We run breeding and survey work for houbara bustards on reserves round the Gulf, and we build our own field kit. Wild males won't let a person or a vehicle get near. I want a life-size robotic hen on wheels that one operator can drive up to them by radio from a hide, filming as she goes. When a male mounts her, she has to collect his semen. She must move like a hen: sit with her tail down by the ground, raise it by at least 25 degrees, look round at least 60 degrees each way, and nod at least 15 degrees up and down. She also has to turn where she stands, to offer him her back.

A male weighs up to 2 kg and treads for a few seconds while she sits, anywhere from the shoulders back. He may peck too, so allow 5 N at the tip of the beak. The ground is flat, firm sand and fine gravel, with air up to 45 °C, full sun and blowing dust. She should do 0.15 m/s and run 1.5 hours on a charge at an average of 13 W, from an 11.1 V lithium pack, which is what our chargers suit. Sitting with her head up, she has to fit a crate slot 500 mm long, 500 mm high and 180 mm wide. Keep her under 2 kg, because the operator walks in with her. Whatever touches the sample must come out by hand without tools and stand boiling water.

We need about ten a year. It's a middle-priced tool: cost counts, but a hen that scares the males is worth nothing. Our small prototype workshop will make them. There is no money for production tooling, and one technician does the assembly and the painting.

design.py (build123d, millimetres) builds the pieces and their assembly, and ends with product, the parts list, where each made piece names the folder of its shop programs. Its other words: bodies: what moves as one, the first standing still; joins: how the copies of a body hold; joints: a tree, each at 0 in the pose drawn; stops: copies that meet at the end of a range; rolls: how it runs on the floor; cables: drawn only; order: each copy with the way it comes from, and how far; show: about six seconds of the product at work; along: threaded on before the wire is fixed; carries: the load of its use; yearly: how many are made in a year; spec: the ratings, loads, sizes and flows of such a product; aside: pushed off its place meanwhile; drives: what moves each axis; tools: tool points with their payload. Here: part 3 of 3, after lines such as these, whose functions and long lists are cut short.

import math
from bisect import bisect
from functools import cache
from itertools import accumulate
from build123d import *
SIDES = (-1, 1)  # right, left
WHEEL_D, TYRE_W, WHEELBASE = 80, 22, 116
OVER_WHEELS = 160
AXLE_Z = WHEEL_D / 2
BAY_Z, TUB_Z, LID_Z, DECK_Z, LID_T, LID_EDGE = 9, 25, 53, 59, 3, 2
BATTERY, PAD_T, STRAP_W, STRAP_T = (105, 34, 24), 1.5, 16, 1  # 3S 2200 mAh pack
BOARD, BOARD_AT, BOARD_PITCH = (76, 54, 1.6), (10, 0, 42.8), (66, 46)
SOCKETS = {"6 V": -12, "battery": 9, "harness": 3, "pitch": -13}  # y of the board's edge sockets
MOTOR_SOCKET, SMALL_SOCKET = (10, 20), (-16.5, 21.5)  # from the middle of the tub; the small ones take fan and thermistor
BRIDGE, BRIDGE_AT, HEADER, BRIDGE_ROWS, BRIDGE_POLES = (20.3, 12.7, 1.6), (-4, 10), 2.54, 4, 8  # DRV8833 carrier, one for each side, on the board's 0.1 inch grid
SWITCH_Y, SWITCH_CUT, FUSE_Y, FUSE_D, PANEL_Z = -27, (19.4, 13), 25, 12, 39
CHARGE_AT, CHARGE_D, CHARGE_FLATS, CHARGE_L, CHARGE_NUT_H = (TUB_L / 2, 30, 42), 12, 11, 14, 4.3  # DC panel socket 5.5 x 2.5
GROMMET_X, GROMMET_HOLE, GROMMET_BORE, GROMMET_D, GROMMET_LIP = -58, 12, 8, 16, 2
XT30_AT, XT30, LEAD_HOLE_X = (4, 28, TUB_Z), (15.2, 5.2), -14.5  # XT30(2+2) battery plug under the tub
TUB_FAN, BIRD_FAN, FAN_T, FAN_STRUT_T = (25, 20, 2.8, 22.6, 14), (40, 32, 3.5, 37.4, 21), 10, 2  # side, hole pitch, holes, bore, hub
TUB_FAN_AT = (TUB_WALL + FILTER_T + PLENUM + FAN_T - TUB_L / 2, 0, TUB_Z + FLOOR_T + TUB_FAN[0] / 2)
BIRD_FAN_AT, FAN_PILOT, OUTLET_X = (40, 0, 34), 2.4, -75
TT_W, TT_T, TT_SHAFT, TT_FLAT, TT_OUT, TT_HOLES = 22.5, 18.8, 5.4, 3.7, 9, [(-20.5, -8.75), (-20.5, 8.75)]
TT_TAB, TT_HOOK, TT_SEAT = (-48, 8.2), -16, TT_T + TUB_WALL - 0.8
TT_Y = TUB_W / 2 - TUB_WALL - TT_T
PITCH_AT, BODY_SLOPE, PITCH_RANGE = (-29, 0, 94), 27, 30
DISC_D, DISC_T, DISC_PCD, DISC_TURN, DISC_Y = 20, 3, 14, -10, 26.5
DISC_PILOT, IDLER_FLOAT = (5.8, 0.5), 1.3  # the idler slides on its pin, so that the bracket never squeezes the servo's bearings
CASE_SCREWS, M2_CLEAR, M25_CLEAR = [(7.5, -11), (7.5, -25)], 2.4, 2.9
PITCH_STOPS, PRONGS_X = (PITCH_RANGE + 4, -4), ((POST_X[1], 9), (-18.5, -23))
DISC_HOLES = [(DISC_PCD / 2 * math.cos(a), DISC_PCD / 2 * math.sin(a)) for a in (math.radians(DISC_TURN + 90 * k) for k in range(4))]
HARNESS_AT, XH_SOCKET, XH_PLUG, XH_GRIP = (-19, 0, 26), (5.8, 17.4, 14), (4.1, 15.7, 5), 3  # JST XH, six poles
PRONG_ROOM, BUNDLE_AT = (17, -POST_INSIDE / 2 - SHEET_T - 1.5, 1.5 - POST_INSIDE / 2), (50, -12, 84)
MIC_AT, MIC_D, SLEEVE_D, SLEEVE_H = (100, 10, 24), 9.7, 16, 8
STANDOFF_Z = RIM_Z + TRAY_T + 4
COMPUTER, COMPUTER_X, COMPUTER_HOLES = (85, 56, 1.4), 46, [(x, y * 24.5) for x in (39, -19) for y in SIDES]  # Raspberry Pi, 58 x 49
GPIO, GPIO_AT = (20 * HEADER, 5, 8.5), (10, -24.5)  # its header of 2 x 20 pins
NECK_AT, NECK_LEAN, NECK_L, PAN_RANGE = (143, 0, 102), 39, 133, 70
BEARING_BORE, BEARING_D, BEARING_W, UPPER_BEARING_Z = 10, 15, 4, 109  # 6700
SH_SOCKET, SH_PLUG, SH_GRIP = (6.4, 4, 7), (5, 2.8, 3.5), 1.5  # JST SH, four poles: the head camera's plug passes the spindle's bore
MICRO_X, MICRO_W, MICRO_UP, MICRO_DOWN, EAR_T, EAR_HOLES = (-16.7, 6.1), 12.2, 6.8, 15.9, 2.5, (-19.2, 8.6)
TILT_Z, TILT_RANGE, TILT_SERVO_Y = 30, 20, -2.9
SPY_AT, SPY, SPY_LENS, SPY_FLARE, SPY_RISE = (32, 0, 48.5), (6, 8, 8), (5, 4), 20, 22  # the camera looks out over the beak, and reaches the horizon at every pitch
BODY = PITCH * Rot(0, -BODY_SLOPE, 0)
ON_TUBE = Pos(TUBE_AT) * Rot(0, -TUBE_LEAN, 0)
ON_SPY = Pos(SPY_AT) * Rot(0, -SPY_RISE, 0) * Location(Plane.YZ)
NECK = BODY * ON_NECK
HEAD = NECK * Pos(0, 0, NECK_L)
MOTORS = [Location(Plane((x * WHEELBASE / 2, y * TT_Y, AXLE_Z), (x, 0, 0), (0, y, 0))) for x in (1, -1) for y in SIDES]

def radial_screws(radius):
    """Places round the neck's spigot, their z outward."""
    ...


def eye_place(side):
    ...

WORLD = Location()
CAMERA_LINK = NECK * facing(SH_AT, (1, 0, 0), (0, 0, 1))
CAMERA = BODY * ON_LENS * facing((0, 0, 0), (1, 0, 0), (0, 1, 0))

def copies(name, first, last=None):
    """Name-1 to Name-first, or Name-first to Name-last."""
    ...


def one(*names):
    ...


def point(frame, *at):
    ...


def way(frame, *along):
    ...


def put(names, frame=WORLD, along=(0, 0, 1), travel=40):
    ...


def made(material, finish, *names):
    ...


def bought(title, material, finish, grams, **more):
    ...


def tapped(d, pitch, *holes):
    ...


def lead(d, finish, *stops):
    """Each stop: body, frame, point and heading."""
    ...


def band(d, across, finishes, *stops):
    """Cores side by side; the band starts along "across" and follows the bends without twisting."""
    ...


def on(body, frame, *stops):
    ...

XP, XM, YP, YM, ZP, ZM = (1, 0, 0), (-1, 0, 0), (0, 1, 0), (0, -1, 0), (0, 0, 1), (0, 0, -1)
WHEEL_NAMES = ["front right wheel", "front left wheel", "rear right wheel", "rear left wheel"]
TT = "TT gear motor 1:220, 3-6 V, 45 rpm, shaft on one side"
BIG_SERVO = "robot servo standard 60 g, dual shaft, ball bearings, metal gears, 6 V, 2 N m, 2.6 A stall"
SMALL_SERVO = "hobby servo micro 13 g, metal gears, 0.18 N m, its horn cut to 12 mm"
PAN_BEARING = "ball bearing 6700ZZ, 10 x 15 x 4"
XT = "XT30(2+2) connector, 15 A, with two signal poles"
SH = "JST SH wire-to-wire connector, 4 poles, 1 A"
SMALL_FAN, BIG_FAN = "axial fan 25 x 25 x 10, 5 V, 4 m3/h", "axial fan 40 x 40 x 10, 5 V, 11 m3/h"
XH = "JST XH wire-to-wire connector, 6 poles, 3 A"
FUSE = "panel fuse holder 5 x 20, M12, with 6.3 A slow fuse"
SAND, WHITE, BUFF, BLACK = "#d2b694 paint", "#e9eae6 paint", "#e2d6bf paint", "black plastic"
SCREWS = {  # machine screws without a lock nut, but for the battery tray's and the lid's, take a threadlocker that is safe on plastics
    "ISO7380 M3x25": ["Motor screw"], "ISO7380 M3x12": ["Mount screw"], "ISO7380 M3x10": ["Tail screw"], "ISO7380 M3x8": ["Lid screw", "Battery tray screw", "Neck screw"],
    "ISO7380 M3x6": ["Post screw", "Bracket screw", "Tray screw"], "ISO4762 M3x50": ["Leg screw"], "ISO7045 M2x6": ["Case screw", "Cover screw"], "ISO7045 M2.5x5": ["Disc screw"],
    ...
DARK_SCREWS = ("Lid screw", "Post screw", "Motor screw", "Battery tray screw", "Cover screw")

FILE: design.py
BASE_STEPS = [
    put("Tub-1"), put(copies("Tub insert", 4)), put(copies("Tub insert", 5, 8), along=ZM),
    put("Main switch-1", along=XM), put("Fuse holder-1", along=XM), put("Fuse holder nut-1", along=XP, travel=22), put("Battery socket-1", along=ZM),
    put("Charge socket-1", along=XP), put("Charge socket nut-1", along=XM, travel=18), put("Dust cap-1", along=XP),
    put(copies("Tub filter", 2)), put(one("Tub fan", "Tub fan rotor")),
    *[step for k, motor in enumerate(MOTORS, 1) for step in (
        put(copies("Motor nut", 2 * k - 1, 2 * k), motor, travel=8),
        put([f"Gear motor-{k}", f"Motor can-{k}", f"Motor strap-{k}", f"Motor shaft-{k}"]), put(copies("Motor screw", 2 * k - 1, 2 * k), motor))],
    put("Drive converter-1"), {"group": "board", "steps": [put("Drive board-1"), put(copies("Bridge module", 2))]}, put("@board"), put(copies("Base board screw", 6)),
    {"group": "deck", "steps": [
        put("Lid-1"), put(copies("Lid insert", 4)), put("Grommet-1"), put("Post-1"), put(copies("Post screw", 4)),
        put(one("Pitch servo", "Drive disc", "Idler disc")), put(copies("Case screw", 2), along=YM), put(copies("Case screw", 3, 4), along=YP),
        {"put": ["Cable tie-1"], "in_place": "tied"}]},
    put("@deck"), put(copies("Lid screw", 4)),
    {"group": "pack", "steps": [put("Battery tray-1"), put("Battery pad-1"), put("Battery-1"), {"put": ["Battery strap-1"], "in_place": "tied"}]},
    put("Battery plug-1", along=XP, travel=10), put("@pack", along=ZM), put(copies("Battery tray screw", 4), along=ZM),
    *[step for k, motor in enumerate(MOTORS, 1) for step in (
        put(f"Felt washer-{k}", motor), put(f"Hub-{k}", motor), put(f"Wheel screw-{k}", motor), put(f"Tyre-{k}", motor), put(f"Wheel cover-{k}", motor))]]
HEAD_STEPS = [
    put("Yoke-1"), put("Collar insert-2", HEAD, XM), put(one("Tilt servo", "Tilt horn"), HEAD), put(copies("Ear screw", 3, 4), HEAD, YM),
    put("Right skull-1", HEAD, YM),
    {"put": ["Chin-1"], "path": [point(Rot(HEAD.orientation), *move) for move in ((0, 1.5, 0), (0, 0, -3), (0, -1.5, 0), (0, 0, -40))]},  # up over the yoke, and its bead into the skull
    put(one("Beak", "Head camera"), HEAD, YP), put("Left skull-1", HEAD, YP), put(copies("Skull screw", 3), HEAD, YP),
    *[put(f"Eye-{k}", HEAD * eye_place(side)) for k, side in enumerate(SIDES, 1)]]
NECK_STEPS = [
    put("Neck-1"), put(copies("Neck insert", 2), NECK, ZM), put("Cover insert-1", NECK, XM),
    put(["Bearing outer ring-2", "Bearing inner ring-2"], NECK), put("Spindle-1", NECK, ZM, 150), put(["Bearing outer ring-1", "Bearing inner ring-1"], NECK, ZM),
    # The head's leads drop straight through the open spindle, and are passed through the coupler before it goes on
    {"group": "head", "steps": HEAD_STEPS}, put("@head", NECK), put("Set screw-2", NECK, XM), put("Neck cover-1", NECK, XM), put("Cover screw-1", NECK, XM),
    put("Coupler-1", NECK, ZM), put("Collar insert-1", NECK, XM), put("Set screw-1", NECK, XM),
    put("Pan mount-1", NECK, ZM), *[put(f"Mount insert-{k}", NECK * at) for k, at in enumerate(radial_screws(0), 1)], put(copies("Mount screw", 2), NECK, ZM),
    put(one("Pan servo", "Pan horn"), NECK, ZM), put(copies("Ear screw", 2), NECK, ZM), put("Camera socket-1", along=YP), put("Camera plug-1", CAMERA_LINK, travel=6)]
BACK_STEPS = [put("Back-1"), put(copies("Back insert", 3), BODY, ZM), put("Tube socket-1", BODY * ON_TUBE, ZM), put("Tube ring-1", BODY * ON_TUBE, ZM, 10)]
BIRD_STEPS = [
    put("Belly-1"), put(copies("Belly insert", 4), BODY, ZM), put(copies("Belly insert", 5, 8), BODY), put(copies("Shell dowel", 2), BODY, XM), put("Undertail-1", BODY, XM),
    put("Harness socket-1", BODY), put("Vent filter-1", BODY), put(one("Bird fan", "Bird fan rotor"), BODY), put(copies("Fan screw", 4), BODY),
    put("Microphone sleeve-1", BODY, travel=30), put("Microphone-1", BODY, travel=30),
    put("Breast camera-1", CAMERA, ZM, 60), put(copies("Camera screw", 4), CAMERA, ZM),
    put("Tray-1", BODY), put(copies("Tray screw", 4), BODY), put(one("Computer", "PWM board", "Computer converter"), BODY), put(copies("Bird board screw", 10), BODY),
    put(copies("USB plug", 2), BODY, XM, 10),
    {"group": "neck", "steps": NECK_STEPS}, put("@neck", NECK, travel=70), *[put(f"Neck screw-{k}", NECK * at) for k, at in enumerate(radial_screws(0), 1)],
    {"put": ["Cable tie-2"], "in_place": "tied"}, put("Bracket-1", BODY, ZM), put(copies("Bracket screw", 4), BODY, ZM), put("Breast patch-1", along=YM),
    {"group": "back", "steps": BACK_STEPS}, put("@back", BODY, travel=130), put(copies("Leg screw", 2), BODY, ZM, 70), put("Tail screw-1", BODY, ZM),
    {"group": "collector", "steps": [put("Tail tube-1"), put("Liner-1", BODY * ON_TUBE, travel=50)]}, put("@collector", BODY * ON_TUBE, ZM, 25)]

WHEEL_BODIES = {name: [f"{piece}-{k}" for piece in ("Hub", "Tyre", "Wheel cover", "Wheel screw", "Motor shaft")] for k, name in enumerate(WHEEL_NAMES, 1)}
SPINDLE_BODY = [*one("Spindle", "Coupler", "Pan horn", "Yoke", "Tilt servo"), *copies("Bearing inner ring", 2), *copies("Collar insert", 2), *copies("Set screw", 2), *copies("Ear screw", 3, 4)]
HEAD_BODY = [*one("Right skull", "Left skull", "Chin", "Beak", "Head camera", "Tilt horn"), *copies("Eye", 2), *copies("Skull screw", 3)]
BIRD_BODY = [name for steps in (BIRD_STEPS, NECK_STEPS, BACK_STEPS) for step in steps for name in step.get("put", ()) if name[0] != "@" and name not in SPINDLE_BODY]
BIRD_BODY += [*one("Drive disc", "Idler disc", "Tail tube", "Liner", "Harness plug"), *copies("Disc screw", 8)]

BOARD_REAR, BOARD_FRONT, BOARD_TOP = BOARD_AT[0] - BOARD[0] / 2, BOARD_AT[0] + BOARD[0] / 2, BOARD_AT[2] + BOARD[2]
PLUGGED, SOCKET_Z = 6, BOARD_TOP + 3  # how far a wire reaches into an edge socket, and at what height
TAB_X, TAB_Y = WHEELBASE / 2 + TT_TAB[0], [TT_Y + TT_T / 2 + side * TT_TAB[1] for side in SIDES]
RED, DARK, ORANGE, GREY = "red plastic", "black rubber", "orange plastic", "grey plastic"
PAIR, SIGNALS, SERVO_LEAD = (DARK, RED), (GREY, GREY), (DARK, RED, ORANGE)

LANE_Y, LANE_X, LANE_Z = 28.8, 51, (37, 39.4, 41.8)  # the supply leads pass the nut pillars one above the other
PACK_END, POLE_Z, POLES = BATTERY[0] / 2, TUB_Z - XT30[1] / 2, [XT30_AT[1] + y for y in (-4.8, 0.2, 5)]  # minus, plus and the thermistor's pair
PLUG_END, SOCKET_END, CHARGE_TAG_X = XT30_AT[0] + 8, XT30_AT[0] - 12, CHARGE_AT[0] - CHARGE_L - 4.5


def service_loop(z):
    """One turn under the grommet, by which the lid lifts 100 mm with its leads plugged in."""
    return [((-52.5, 0, z), XP), ((-45, 8, z), YP), ((-54.5, 18, z), XM), ((-64.5, 8, z), YM), ((-64.5, -8, z), YM), ((-54, -19, z), XP)]


def small_socket(side):
    """Up beside the drive board and down into one of its small sockets."""
    x, y = SMALL_SOCKET
    return [((x, side * 32, 48), ZP), ((x, side * 26.5, 54.6), (0, -side, 0)), ((x, side * y, BOARD_TOP + 4.7), ZM)]


def through_tie(z, sign=-1):
    x, y, middle = BUNDLE_AT
    return [((x - sign * 4, y, middle + z), (sign, 0, 0)), ((x + sign * 4, y, middle + z), (sign, 0, 0))]


def to_header(cores, *pins):
    """The cores of a band part, each for its own pin of the computer's header. Pin 1 is the foremost of the inner row."""
    top = STANDOFF_Z + COMPUTER[2] + GPIO[2]
    for core, pin in zip(cores, pins):
        x, y = COMPUTER_X + GPIO_AT[0] + GPIO[0] / 2 - ((pin + 1) // 2 - 0.5) * HEADER, GPIO_AT[1] + (pin % 2 - 0.5) * HEADER
        core["through"] += lead(core["d"], core["finish"], *on("bird", BODY, ((x, y, top + 4), ZM), ((x, y, top), ZM)))["through"]
    return cores


# Rails
#   11.1 V, 6.3 A slow fuse: battery, XT30, fuse holder, main switch (the stop: it cuts every drive), drive converter's inlet, which is the star point.
#     From there through the drive board (J2, a 2 A resettable fuse, J3) and the harness to the computer's converter. The drive board measures it and stops driving at 10.2 V.
#   12.6 V, 2 A from a charger: the socket in the front wall, between fuse and switch, so that the pack is charged in place and switched off. Its own board balances the cells.
#   6 V, 10 A: drive converter to the drive board (J1). With everything stalled 8.3 A: four wheel motors 1 A, pitch 2.6 A, pan and tilt 0.8 A, tub fan 0.12 A.
#   5 V, 3 A: computer's converter to pins 4 and 6 of the computer's header; from pins 2 and 14 to the bird's fan, from its sockets to both cameras and the microphone.
#   3.3 V, 20 mA: the drive board's regulator, for its controller. 3.3 V, 10 mA: the computer's pin 1 to VCC of the PWM board, for its chip and the bus's pull-ups.
# Loads
#   Wheel motors: one bridge of a DRV8833 module each (1.2 A, 2 A peak; two stalled motors leave 0.7 W in it, in the fan's stream), J5 to J8. The bridges sleep after 0.5 s without a command.
#   Pitch servo: J4, behind its own 2 A resettable fuse, pulsed by the board's controller. A shunt reads its current: over 1 A (a bird on its back) it sits down on its tail.
#   Pan and tilt servos: the PWM board, fed with 6 V through a third 2 A resettable fuse and the harness.
#   Each servo reads its own potentiometer. No axis has a brake: without power the pitch stays, or sinks on to its front stop.
#   Tub fan: J11, through a resistor from 6 V. Both fans run whenever the switch is on.
#   Pack's thermistor: the XT30's signal poles to J10. At 55 C the controller stops driving and tells the computer to halt.
#   I2C: computer's pins 1, 3, 5 and 9 (3.3 V, SDA, SCL, ground) to the PWM board, and on through the harness to the drive board.
#   Harness, pole for pole from J3, pole 1 on the left: 11.1 V, ground, 6 V, ground, SDA, SCL. J1, J2 and J11 have their plus on pin 1.
#   Head camera: USB, through the spindle to a JST SH plug under the neck, and from its socket to the computer.
# Leads are soldered to switch, fuse holder, charge socket, motors and converters, and plugged at the other boards; the crimped contacts of harness and servos are drawn out to pass
# grommet and spindle. The small plugs on the boards and the 100 nF across each wheel motor are left out
CABLES = [
    *[lead(2, finish, *on("base", WORLD, ((PACK_END, 8, z), XP), ((PACK_END + 9, 17, z), YP), ((PACK_END + 9, 28, z), YP), ((50, 40, z), XM), ((38, 40, z), XM),
                          ((PLUG_END + 3, pole, POLE_Z), XM), ((PLUG_END, pole, POLE_Z), XM)))
      for finish, z, pole in ((DARK, 17.2, POLES[0]), (RED, 19.8, POLES[1]))],  # battery to its plug, slack enough to lower the tray 70 mm
    *band(1, YP, SIGNALS, *on("base", WORLD, ((PACK_END, 8, POLE_Z), XP), ((PACK_END + 9, 17, POLE_Z), YP), ((PACK_END + 9, 28, POLE_Z), YP), ((50, 42, POLE_Z), XM), ((38, 42, POLE_Z), XM),
                              ((PLUG_END, POLES[2], POLE_Z), XM))),  # thermistor to that plug
    *band(1, YP, SIGNALS, *on("base", WORLD, ((SOCKET_END, POLES[2], POLE_Z), XM), ((SMALL_SOCKET[0] + 1, POLES[2], 29), ZP), *small_socket(1))),  # and on to the board
    lead(2, RED, *on("base", WORLD, ((SOCKET_END, POLES[1], POLE_Z), XM), ((LEAD_HOLE_X - 0.5, LANE_Y, 29.5), ZP), ((-22.5, LANE_Y, LANE_Z[0]), XM), ((-LANE_X, LANE_Y, LANE_Z[0]), XM),
                     ((-65.5, FUSE_Y, PANEL_Z - 0.5), XM))),  # socket to fuse
    lead(2, RED, *on("base", WORLD, ((-72, 19.3, PANEL_Z), XP), ((-68.5, 19.3, PANEL_Z), XP), ((-62.2, 13, PANEL_Z), YM), ((-62.2, -13.7, PANEL_Z), YM), ((-68.5, SWITCH_Y + 7, PANEL_Z), XM))),  # fuse to switch

    lead(2, RED, *on("base", WORLD, ((-68.5, SWITCH_Y, PANEL_Z), XP), ((-58.5, -17, LANE_Z[1]), YP), ((-58.5, 21, LANE_Z[1]), YP), ((-LANE_X, LANE_Y, LANE_Z[1]), XP), ((LANE_X, LANE_Y, LANE_Z[1]), XP),
                     ((73, 21, 34.7), (1, -0.6, -0.2)))),  # switch to drive converter
    lead(2, DARK, *on("base", WORLD, ((SOCKET_END, POLES[0], POLE_Z), XM), ((LEAD_HOLE_X, 23.6, 28.8), ZP), ((-4, LANE_Y, LANE_Z[0]), XP), ((LANE_X, LANE_Y, LANE_Z[0]), XP),
                      ((65.5, 21, 34.6), (1, -1, 0)))),  # battery return
    lead(1.4, RED, *on("base", WORLD, ((CHARGE_TAG_X, *CHARGE_AT[1:]), XM), ((LANE_X, LANE_Y, LANE_Z[2]), XM), ((-LANE_X, LANE_Y, LANE_Z[2]), XM), ((-72, 19.8, 41), XM))),  # charge socket to fuse
    lead(1.4, DARK, *on("base", WORLD, ((CHARGE_TAG_X, CHARGE_AT[1], CHARGE_AT[2] + 4), XM), ((63.4, 24.6, 45), YM), ((63.4, 20, 40), ZM), ((63.4, 20, 33.6), ZM))),  # its return
    *band(1, ZM, PAIR, *on("base", WORLD, ((TUB_FAN_AT[0] - 0.6, -TUB_FAN[0] / 2, TUB_FAN_AT[2]), YM), ((TUB_FAN_AT[0] - 0.6, -17, 35.4), ZM), ((-66.5, -21, 30.5), (1, -0.3, 0)), ((-52, -22, 35), (1, 0, 0.4)),
                           ((-24, -LANE_Y, 40), XP), *small_socket(-1))),  # tub fan
    *band(2, YM, PAIR, *on("base", WORLD, ((70, -19.5, 33.6), ZP), ((70, -19.5, 39), ZP), ((BOARD_FRONT, SOCKETS["6 V"], SOCKET_Z + 1.4), XM),
                           ((BOARD_FRONT - PLUGGED, SOCKETS["6 V"], SOCKET_Z + 1.4), XM))),  # 6 V
    *[lead(1.6, finish, *on("base", WORLD, ((x, y, 33.6), ZP), ((x, y, 41.5), ZP), ((x - 8, y - 5.5, 49), (-1, -0.7, 0)), ((BOARD_FRONT, SOCKETS["battery"] + pole, SOCKET_Z), XM),
                            ((BOARD_FRONT - PLUGGED, SOCKETS["battery"] + pole, SOCKET_Z), XM))) for finish, x, y, pole in ((DARK, 65.5, 20.3, 1), (RED, 73, 18, -1))],  # 11.1 V
    *[lead(1, finish, *on("base", WORLD, *start, ((x * (MOTOR_SOCKET[0] + pole), y * 30.2, 47.5), ZP), ((x * (MOTOR_SOCKET[0] + pole), y * 24.4, 54.6), (0, -y, 0)),
                          ((x * (MOTOR_SOCKET[0] + pole), y * MOTOR_SOCKET[1], BOARD_TOP + 6), ZM))) for x in SIDES for y in SIDES for pole, finish, start in (
        (1, DARK, [((x * TAB_X, y * (TAB_Y[0] - 1), AXLE_Z), (0, -y, 0))]),
        (-1, RED, [((x * (TAB_X - 0.2), y * (TAB_Y[1] + 0.3), AXLE_Z), (-x, 0, 0)), ((x * 3, y * 46, AXLE_Z), (0, -y, 0)), ((x * 3, y * 39, AXLE_Z), (0, -y, 0))]))],  # wheel motors
    *band(1.2, YP, [DARK] * 3, *on("base", WORLD, ((-39, 0, 66), XM), ((-52.8, 0, 66), XM), ((GROMMET_X + 0.7, 0, 61.5), ZM), ((GROMMET_X + 0.7, 0, 51), ZM), *service_loop(46.3),
                                   ((BOARD_REAR, SOCKETS["pitch"], SOCKET_Z), XP), ((BOARD_REAR + PLUGGED, SOCKETS["pitch"], SOCKET_Z), XP))),  # pitch servo
    *band(1.2, YP, [DARK] * 6, *on("base", WORLD, ((BOARD_REAR + PLUGGED, SOCKETS["harness"], SOCKET_Z), XM), ((BOARD_REAR, SOCKETS["harness"], SOCKET_Z), XM), ((-40, -8, 44.5), (-0.5, -1, 0)),
                                   *[(at, [-v for v in along]) for at, along in reversed(service_loop(44.3))], ((GROMMET_X - 0.7, 0, 50.3), ZP),
                                   ((GROMMET_X - 0.7, 0, 62.5), ZP), ((-52.5, 0, 68.5), XP), ((-47, 0, 68.5), XP), ((-41, 0, 74.5), ZP), ((-41, 0, 89), ZP)),
          *on("bird", BODY * Pos(HARNESS_AT), ((0, 0, -XH_GRIP), ZP))),  # harness: folded between the post's cheeks, it gives the 17 mm that the pitch takes from stop to stop
    *[core for finishes, y, *stops in (
        (PAIR, 5, ((-28, 6, 86), XM), ((-55, 14, 80), (-1, 0.6, -0.6)), ((-63, 19.5, 66), ZM), ((-63, 19.5, 60), ZM)),  # poles 1 and 2: 11.1 V to the computer's converter
        (PAIR, 0, ((-27, 0, 81), XM), ((-41, 0, 68.4), ZM)),  # poles 3 and 4: 6 V to the PWM board
        (SIGNALS, -5, ((-13.5, -5, 80), ZP), ((-22, 9, 93), (-0.6, 1, 0)), ((-33, 24, 76), ZM), ((-33, 24, 60), ZM)))  # poles 5 and 6: I2C to the PWM board
      for core in band(1.2, YP, finishes, *on("bird", BODY, ((HARNESS_AT[0], y, HARNESS_AT[2] + XH_SOCKET[2]), ZP), ((-13.5, y, 52), ZP), ((-13.5, y, 70), ZP), *stops))],
    *to_header(band(1.4, YP, PAIR, *on("bird", BODY, ((-65, -19.5, 60), ZP), ((-65, -19.5, 70), ZP), ((-50, -20, 83), XP), ((-5, -20, 83), XP), *through_tie(0.1, 1),
                                       ((68, -22, 83), (1, -0.7, -0.3)))), 6, 4),  # 5 V
    *to_header(band(1.2, YP, (DARK, *SIGNALS, RED), *on("bird", BODY, ((-33, -24, 60), ZP), ((-33, -24, 66), ZP), ((-22, -24, 77), (1, 0, 0.6)), ((-5, -24, 80), XP),
                                                        *through_tie(-1.3, 1))), 9, 5, 3, 1),  # ground, SCL, SDA and 3.3 V
    *to_header(band(1, YP, PAIR, *on("bird", BODY, ((BIRD_FAN_AT[0] + BIRD_FAN[0] / 2, 0, 43.4), XP), ((65, -6, 44), YM), ((65, -25, 46), YM), ((65, -32, 53), ZP), ((70, -35, 70), ZP),
                                     ((72, -31, 78), YP))), 14, 2),  # bird's fan
    *band(1, YP, SERVO_LEAD, *on("bird", NECK, ((MICRO_X[1], 0, -46), XP), ((11.5, -6, -46), YM), ((5, -13, -46), XM)),
          *on("bird", BODY, ((84, -13, 85), XM), *through_tie(1.3), ((-14, -12, 84), XM), ((-25, -12, 68.4), ZM))),  # pan servo
    # The head's two leads leave the coupler in loops that give the 14 mm that the pan takes
    *band(1, YP, SERVO_LEAD, *on("spindle", HEAD, ((-MICRO_X[1], 9, TILT_Z), XM), ((-15, 6, 23), ZM), ((-7, 0, 16), XP), ((-1.2, 0, 10), ZM), ((-1.2, 0, 0), ZM)),
          *on("spindle", NECK, ((-1.2, 0, 110), ZM), ((-1.2, 0, -8.5), ZM), ((-5.5, 0, -12.8), XM), ((-10.5, 0, -12.8), XM), ((-17, -7, -12.8), YM)),
          *on("bird", NECK, ((-7, -18, -14), XP), ((2, -19, -25), ZM), ((-10, -17, -40), (-1, 0, -1))),
          *on("bird", BODY, ((76, -15, 88), XM), *through_tie(2.4), ((-13, -16, 87), XM), ((-25, -16, 68.4), ZM))),  # tilt servo
    # The head camera's lead runs over the servo and down behind it, away from the chin's front lip
    lead(1.3, DARK, *on("head", HEAD * ON_SPY, ((2.2, 0, 0), ZM)), *on("head", HEAD, ((17, 2.2, 46), XM)),
         *on("spindle", HEAD, ((-6, 0, 39.5), XM), ((-14.5, -1, 31), ZM), ((-14.5, -1, 25.5), ZM), ((-7, 0, 18.2), XP), ((1.4, 0, 10), ZM), ((1.4, 0, 0), ZM)),
         *on("spindle", NECK, ((1.4, 0, 110), ZM), ((1.4, 0, -8.5), ZM), ((-5, 0, -14.8), XM), ((-10.5, 0, -14.8), XM), ((-17, 7, -14.8), YP)),
         *on("bird", NECK, ((-7, 18, -15), XP), ((4, 16, -22), (0, -0.4, -1))), *on("bird", CAMERA_LINK, ((0, 0, SH_GRIP), ZM))),  # head camera to its plug
    lead(1.3, DARK, *on("bird", CAMERA_LINK, ((0, 0, -SH_SOCKET[2]), ZM)), *on("bird", NECK, ((-20, 11, -35), ZM)),
         *on("bird", BODY, ((80, 2, 80), (-1, -0.6, 0)), *through_tie(-2.8), ((6, 0, 82), (-1, 0.5, 0)), ((-4, 6.5, 76.4), ZM), ((-4, 11.5, 71.4), YP))),  # its socket to the computer
    lead(2, DARK, *on("bird", BODY, ((*MIC_AT[:2], 34), ZP), ((97, 18, 45), (-0.6, 1, 0.4)), ((82, 26.4, 48.5), XM), ((28, 26.4, 48.5), XM), ((3, 6, 48.5), (-1, -0.4, 0)), ((-4.5, 4, 56), ZP),
                      ((-4, 11.5, 63.4), YP))),  # microphone, under the tray
    lead(0.4, "white plastic", *on("bird", CAMERA, ((0, -9.8, -19.3), YM), ((2, -17, -27), ZM)),
         *on("bird", BODY, ((99, 11, 54), (-0.6, 0.2, 1)), ((82, 15, 72), XM), ((51, 16.5, 73), XM), ((43, 16.5, 65.3), ZM))),  # breast camera's ribbon
]

product = {
    "name": "Wheeled houbara bustard decoy",
    "yearly": 10,
    "pieces": {
        # The sunlit faces of black pieces reach 70 C in the desert, which ASA bears
        **made("ASA", BLACK, "Wheel cover", "Tube socket", "Coupler", "Pan mount"),
        **made("ASA", SAND, "Tub", "Lid", "Battery tray"),  # painted outside, to keep the sun's heat off the pack
        **made("ASA", "yellow plastic", "Hub"),
        **made("ASA", "grey plastic", "Tray"),
        **made("PA12", SAND, "Back"),
        **made("PA12", WHITE, "Belly", "Undertail", "Neck", "Neck cover", "Chin"),
        **made("PA12", BUFF, "Right skull", "Left skull"),
        **made("PA12", "#26222a paint", "Beak", "Breast patch", "Yoke"),
        **made("aluminium 5052-H32", "black", "Post", "Bracket"),
        **made("aluminium 6061-T6", "aluminium", "Spindle"),
        **made("stainless steel 304", "stainless steel", "Tail tube"),
        **made("silicone", "white rubber", "Liner"),
        **made("felt", "black", "Felt washer"),
        **made("foam", "dark grey", "Battery pad", "Vent filter", "Tub filter", "Microphone sleeve"),
        **made("FR4", "green", "Drive board"),
        **{name: {"bought": size, **({"finish": "blackened steel"} if name in DARK_SCREWS else {})} for size, names in SCREWS.items() for name in names},
        "Tyre": bought("ribbed model tyre 80 x 22 for a 50 mm rim", "rubber", "black rubber", 30),
        "Eye": bought("glass bird's eye 9 mm", "glass", "#2c2e1e plastic", 0.3),
        "Gear motor": bought(TT, "abs", "yellow plastic", 11),
        "Motor can": bought(TT, "zinc steel", "zinc steel", 17),
        "Motor strap": bought(TT, "pc", "clear", 0.4, flexible=True),
        "Motor shaft": bought(TT, "nylon", "white plastic", 0.8),
        "Pitch servo": bought(BIG_SERVO, "pa6, glass-filled", BLACK, 56, threads=tapped(2, 0.4, *[((x, y * 20, z), (x, y * 15, z)) for y in SIDES for x, z in CASE_SCREWS])),
        **{name: bought(BIG_SERVO, "aluminium", "black", 3, threads=tapped(2.5, 0.45, *[((turn * x, y, DISC_Y), (turn * x, y, DISC_Y - DISC_T)) for x, y in DISC_HOLES]))
           for name, turn in (("Drive disc", 1), ("Idler disc", -1))},
        **{f"{axis} servo": bought(SMALL_SERVO, "pa6, glass-filled", BLACK, 12.7) for axis in ("Pan", "Tilt")},
        **{f"{axis} horn": bought(SMALL_SERVO, "pom", "white plastic", 1) for axis in ("Pan", "Tilt")},
        "Bearing outer ring": bought(PAN_BEARING, "steel", "steel", 0.9),
        "Bearing inner ring": bought(PAN_BEARING, "steel", "steel", 0.6),
        "Battery": bought("lithium polymer pack 11.1 V 2200 mAh, with balancing protection board and thermistor", "lithium polymer", "blue plastic", 180),
        "Battery strap": bought("hook-and-loop strap 16 mm", "fabric", "black", 2, flexible=True),
        "Battery socket": bought(XT, "nylon", BLACK, 1.5),
        "Battery plug": bought(XT, "nylon", BLACK, 1.5),
        "Charge socket": bought("DC panel socket 5.5 x 2.5 with two solder tags, M12 x 1, 5 A", "pa6, glass-filled", BLACK, 2.6,
                                threads=[{"male": True, "d": CHARGE_D, "pitch": 1, "from": [0, 0, 0], "to": [0, 0, -CHARGE_L]}]),
        "Charge socket nut": bought("panel nut M12 x 1, brass", "brass, nickel-plated", "nickel", 2.1, threads=tapped(CHARGE_D, 1, ((0, 0, 0), (0, 0, CHARGE_NUT_H)))),
        "Dust cap": bought("dust cap for a 5.5 mm DC socket", "rubber", "black rubber", 0.4),
        "Tub fan": bought(SMALL_FAN, "pbt, glass-filled", BLACK, 4.6),
        "Tub fan rotor": bought(SMALL_FAN, "pbt, glass-filled, on a steel ring magnet", "dark grey plastic", 3.2),
        "Bird fan": bought(BIG_FAN, "pbt, glass-filled", BLACK, 9.9),
        "Bird fan rotor": bought(BIG_FAN, "pbt, glass-filled, on a steel ring magnet", "dark grey plastic", 6.8),
        "Camera socket": bought(SH, "nylon", "white plastic", 0.2),
        "Camera plug": bought(SH, "nylon", "white plastic", 0.1),
        "Harness socket": bought(XH, "nylon", "white plastic", 1),
        "Harness plug": bought(XH, "nylon", "white plastic", 0.5),
        "Main switch": bought("rocker switch 21 x 15, 1-pole, 10 A", "pa66", BLACK, 4),
        "Fuse holder": bought(FUSE, "pa66", BLACK, 5, threads=[{"male": True, "d": FUSE_D, "pitch": 1, "from": [0, 0, 0], "to": [0, 0, -9]}]),
        "Fuse holder nut": bought("panel nut M12 x 1", "pa66", BLACK, 0.3, threads=tapped(FUSE_D, 1, ((0, 0, 0), (0, 0, 3)))),
        "Grommet": bought("rubber grommet for a 12 mm hole, 12 x 8, 3 mm panel", "rubber", "black rubber", 1, flexible=True),
        "Cable tie": bought("cable tie 2.5 x 100, nylon, 80 N", "pa66", BLACK, 0.3, flexible=True),
        "Drive converter": bought("step-down converter module, 7-26 V to 6 V, 10 A", "glass epoxy board", "blue", 16),
        "Bridge module": bought("dual H-bridge carrier DRV8833 with pin strips, 2.7-10.8 V, 1.2 A a channel", "glass epoxy board", "green", 2),
        "Computer converter": bought("step-down converter module, 7-26 V to 5 V, 3 A", "glass epoxy board", "blue", 11),
        "Computer": bought("single-board computer Raspberry Pi 4 with radio and heat sink, 5 V 4 W", "glass epoxy board", "green", 52),
        "USB plug": bought("USB-A plug, angled", "pvc", BLACK, 3),
        "PWM board": bought("16-channel PWM servo module PCA9685, I2C", "glass epoxy board", "blue", 12),
        "Breast camera": bought("HD camera module 25 x 24, CSI", "glass epoxy board", BLACK, 4),
        "Head camera": bought("miniature USB camera module 8 x 8, 5 V", "pc", BLACK, 2),
        "Microphone": bought("miniature USB microphone 9.7 x 10, 5 V", "aluminium", "aluminium", 2),
    },
    "bodies": {"base": ["Tub-1"], **WHEEL_BODIES, "bird": BIRD_BODY, "spindle": SPINDLE_BODY, "head": HEAD_BODY},
    "joins": [
        *[[name, host, "press"] for host, names in {
            "Tub-1": copies("Tub insert", 8), "Lid-1": copies("Lid insert", 4), "Belly-1": [*copies("Belly insert", 8), "Microphone sleeve-1"],
            "Back-1": copies("Back insert", 3), "Neck-1": [*copies("Neck insert", 2), "Cover insert-1", *copies("Bearing outer ring", 2)],
            "Pan mount-1": copies("Mount insert", 2), "Coupler-1": ["Collar insert-1"], "Yoke-1": ["Collar insert-2"], "Spindle-1": copies("Bearing inner ring", 2),
            "Computer-1": copies("USB plug", 2), "Charge socket-1": ["Dust cap-1"], "Tube ring-1": ["Tail tube-1"],
            "Microphone sleeve-1": ["Microphone-1"]}.items() for name in names],
        *[[name, host, "glue"] for host, names in {
            "Belly-1": [*one("Undertail", "Breast patch", "Vent filter", "Harness socket"), *copies("Shell dowel", 2)],
            "Pan mount-1": ["Camera socket-1"], "Back-1": ["Tube socket-1"], "Right skull-1": ["Eye-1"], "Left skull-1": ["Eye-2"],
            "Tub-1": [*copies("Felt washer", 4), *copies("Tub filter", 2), *one("Battery socket", "Tub fan")], "Battery tray-1": ["Battery pad-1"]}.items() for name in names],
        *[[f"{piece}-{k}", f"Hub-{k}", "glue"] for k in range(1, 5) for piece in ("Tyre", "Wheel cover")],
        *[[name, "Drive board-1", "solder"] for name in copies("Bridge module", 2)],
        ["Main switch-1", "Tub-1", "snap"], ["Grommet-1", "Lid-1", "snap"], ["Battery strap-1", "Battery-1", "tie"], ["Battery strap-1", "Battery tray-1", "tie"],
    ],
    "joints": [
        *[{"name": name, "type": "hinge", "on": "base", "moves": name, "at": point(motor, 0, 0, TT_T), "axis": [0, 1, 0]} for name, motor in zip(WHEEL_NAMES, MOTORS)],
        {"name": "pitch", "type": "hinge", "on": "base", "moves": "bird", "at": list(PITCH_AT), "axis": [0, 1, 0], "range": [0, PITCH_RANGE]},
        {"name": "pan", "type": "hinge", "on": "bird", "moves": "spindle", "at": point(NECK, 0, 0, UPPER_BEARING_Z), "axis": way(NECK, *ZP), "range": [-PAN_RANGE, PAN_RANGE]},
        {"name": "tilt", "type": "hinge", "on": "spindle", "moves": "head", "at": point(HEAD, 0, 0, TILT_Z), "axis": [0, 1, 0], "range": [-TILT_RANGE, TILT_RANGE]},
    ],
    "stops": [{"joint": "pitch", "at": stop, "between": ["Bracket-1", "Post-1"]} for stop in PITCH_STOPS],
    # A male of 2 kg treads the sitting bird for some seconds. Behind the pitch axis his weight goes through the tail into the ground; on the shoulders it asks half the servo's stall torque.
    "carries": [{"on": ["Back-1"], "newtons": 20}],
    "drives": [
        *[{"joint": name, "by": [f"Gear motor-{k}", f"Motor shaft-{k}"], "rated": 0.0625, "peak": 0.25, "speed": 270} for k, name in enumerate(WHEEL_NAMES, 1)],
        {"joint": "pitch", "by": one("Pitch servo", "Drive disc"), "rated": 0.67, "peak": 2, "speed": 340},
        {"joint": "pan", "by": one("Pan servo", "Pan horn"), "rated": 0.06, "peak": 0.18, "speed": 300},
        {"joint": "tilt", "by": one("Tilt servo", "Tilt horn"), "rated": 0.06, "peak": 0.18, "speed": 300},
    ],
    "tools": [{"on": "Head camera-1", "at": point(HEAD * ON_SPY, 0, 0, SPY[0] + SPY_LENS[1]), "payload_kg": 0}],
    "rolls": {"along": [1, 0, 0], "wheels": [[name, f"Tyre-{k}"] for k, name in enumerate(WHEEL_NAMES, 1)]},
    "cables": CABLES,
    "order": [*BASE_STEPS, {"group": "bird", "steps": BIRD_STEPS},
              # With the idler pushed in, the bracket passes both pilots and hangs on the driven one; its screws draw the idler out into the other eye
              {"put": ["@bird"], "path": [[0, -IDLER_FLOAT / 2, 0], point(Rot(BODY.orientation), 0, 0, 60)], "aside": {"Idler disc-1": [0, -IDLER_FLOAT, 0]}},
              put(copies("Disc screw", 4), along=YM), put(copies("Disc screw", 5, 8), along=YP), put("Harness plug-1", BODY, ZM, 10)],
    "show": [
        {"move": {"pitch": 18, "tilt": -18}, "seconds": 1},  # it lifts its tail
        {"move": {"roll": 200}, "seconds": 1.8},  # drives up to a bird
        {"move": {"pan": 60}, "seconds": 0.7},  # looks round
        {"move": {"pan": -60, "tilt": 0}, "seconds": 1},
        {"move": {"pan": 0, "pitch": PITCH_RANGE, "tilt": 15}, "seconds": 1},  # bows
        {"move": {"pitch": 0, "tilt": 0}, "seconds": 1},  # and sits back
    ],
    "spec": {"grams": 1400, "size": [445, OVER_WHEELS, 440], "volts": 11.1, "watts": 13, "run_hours": 1.5},
}
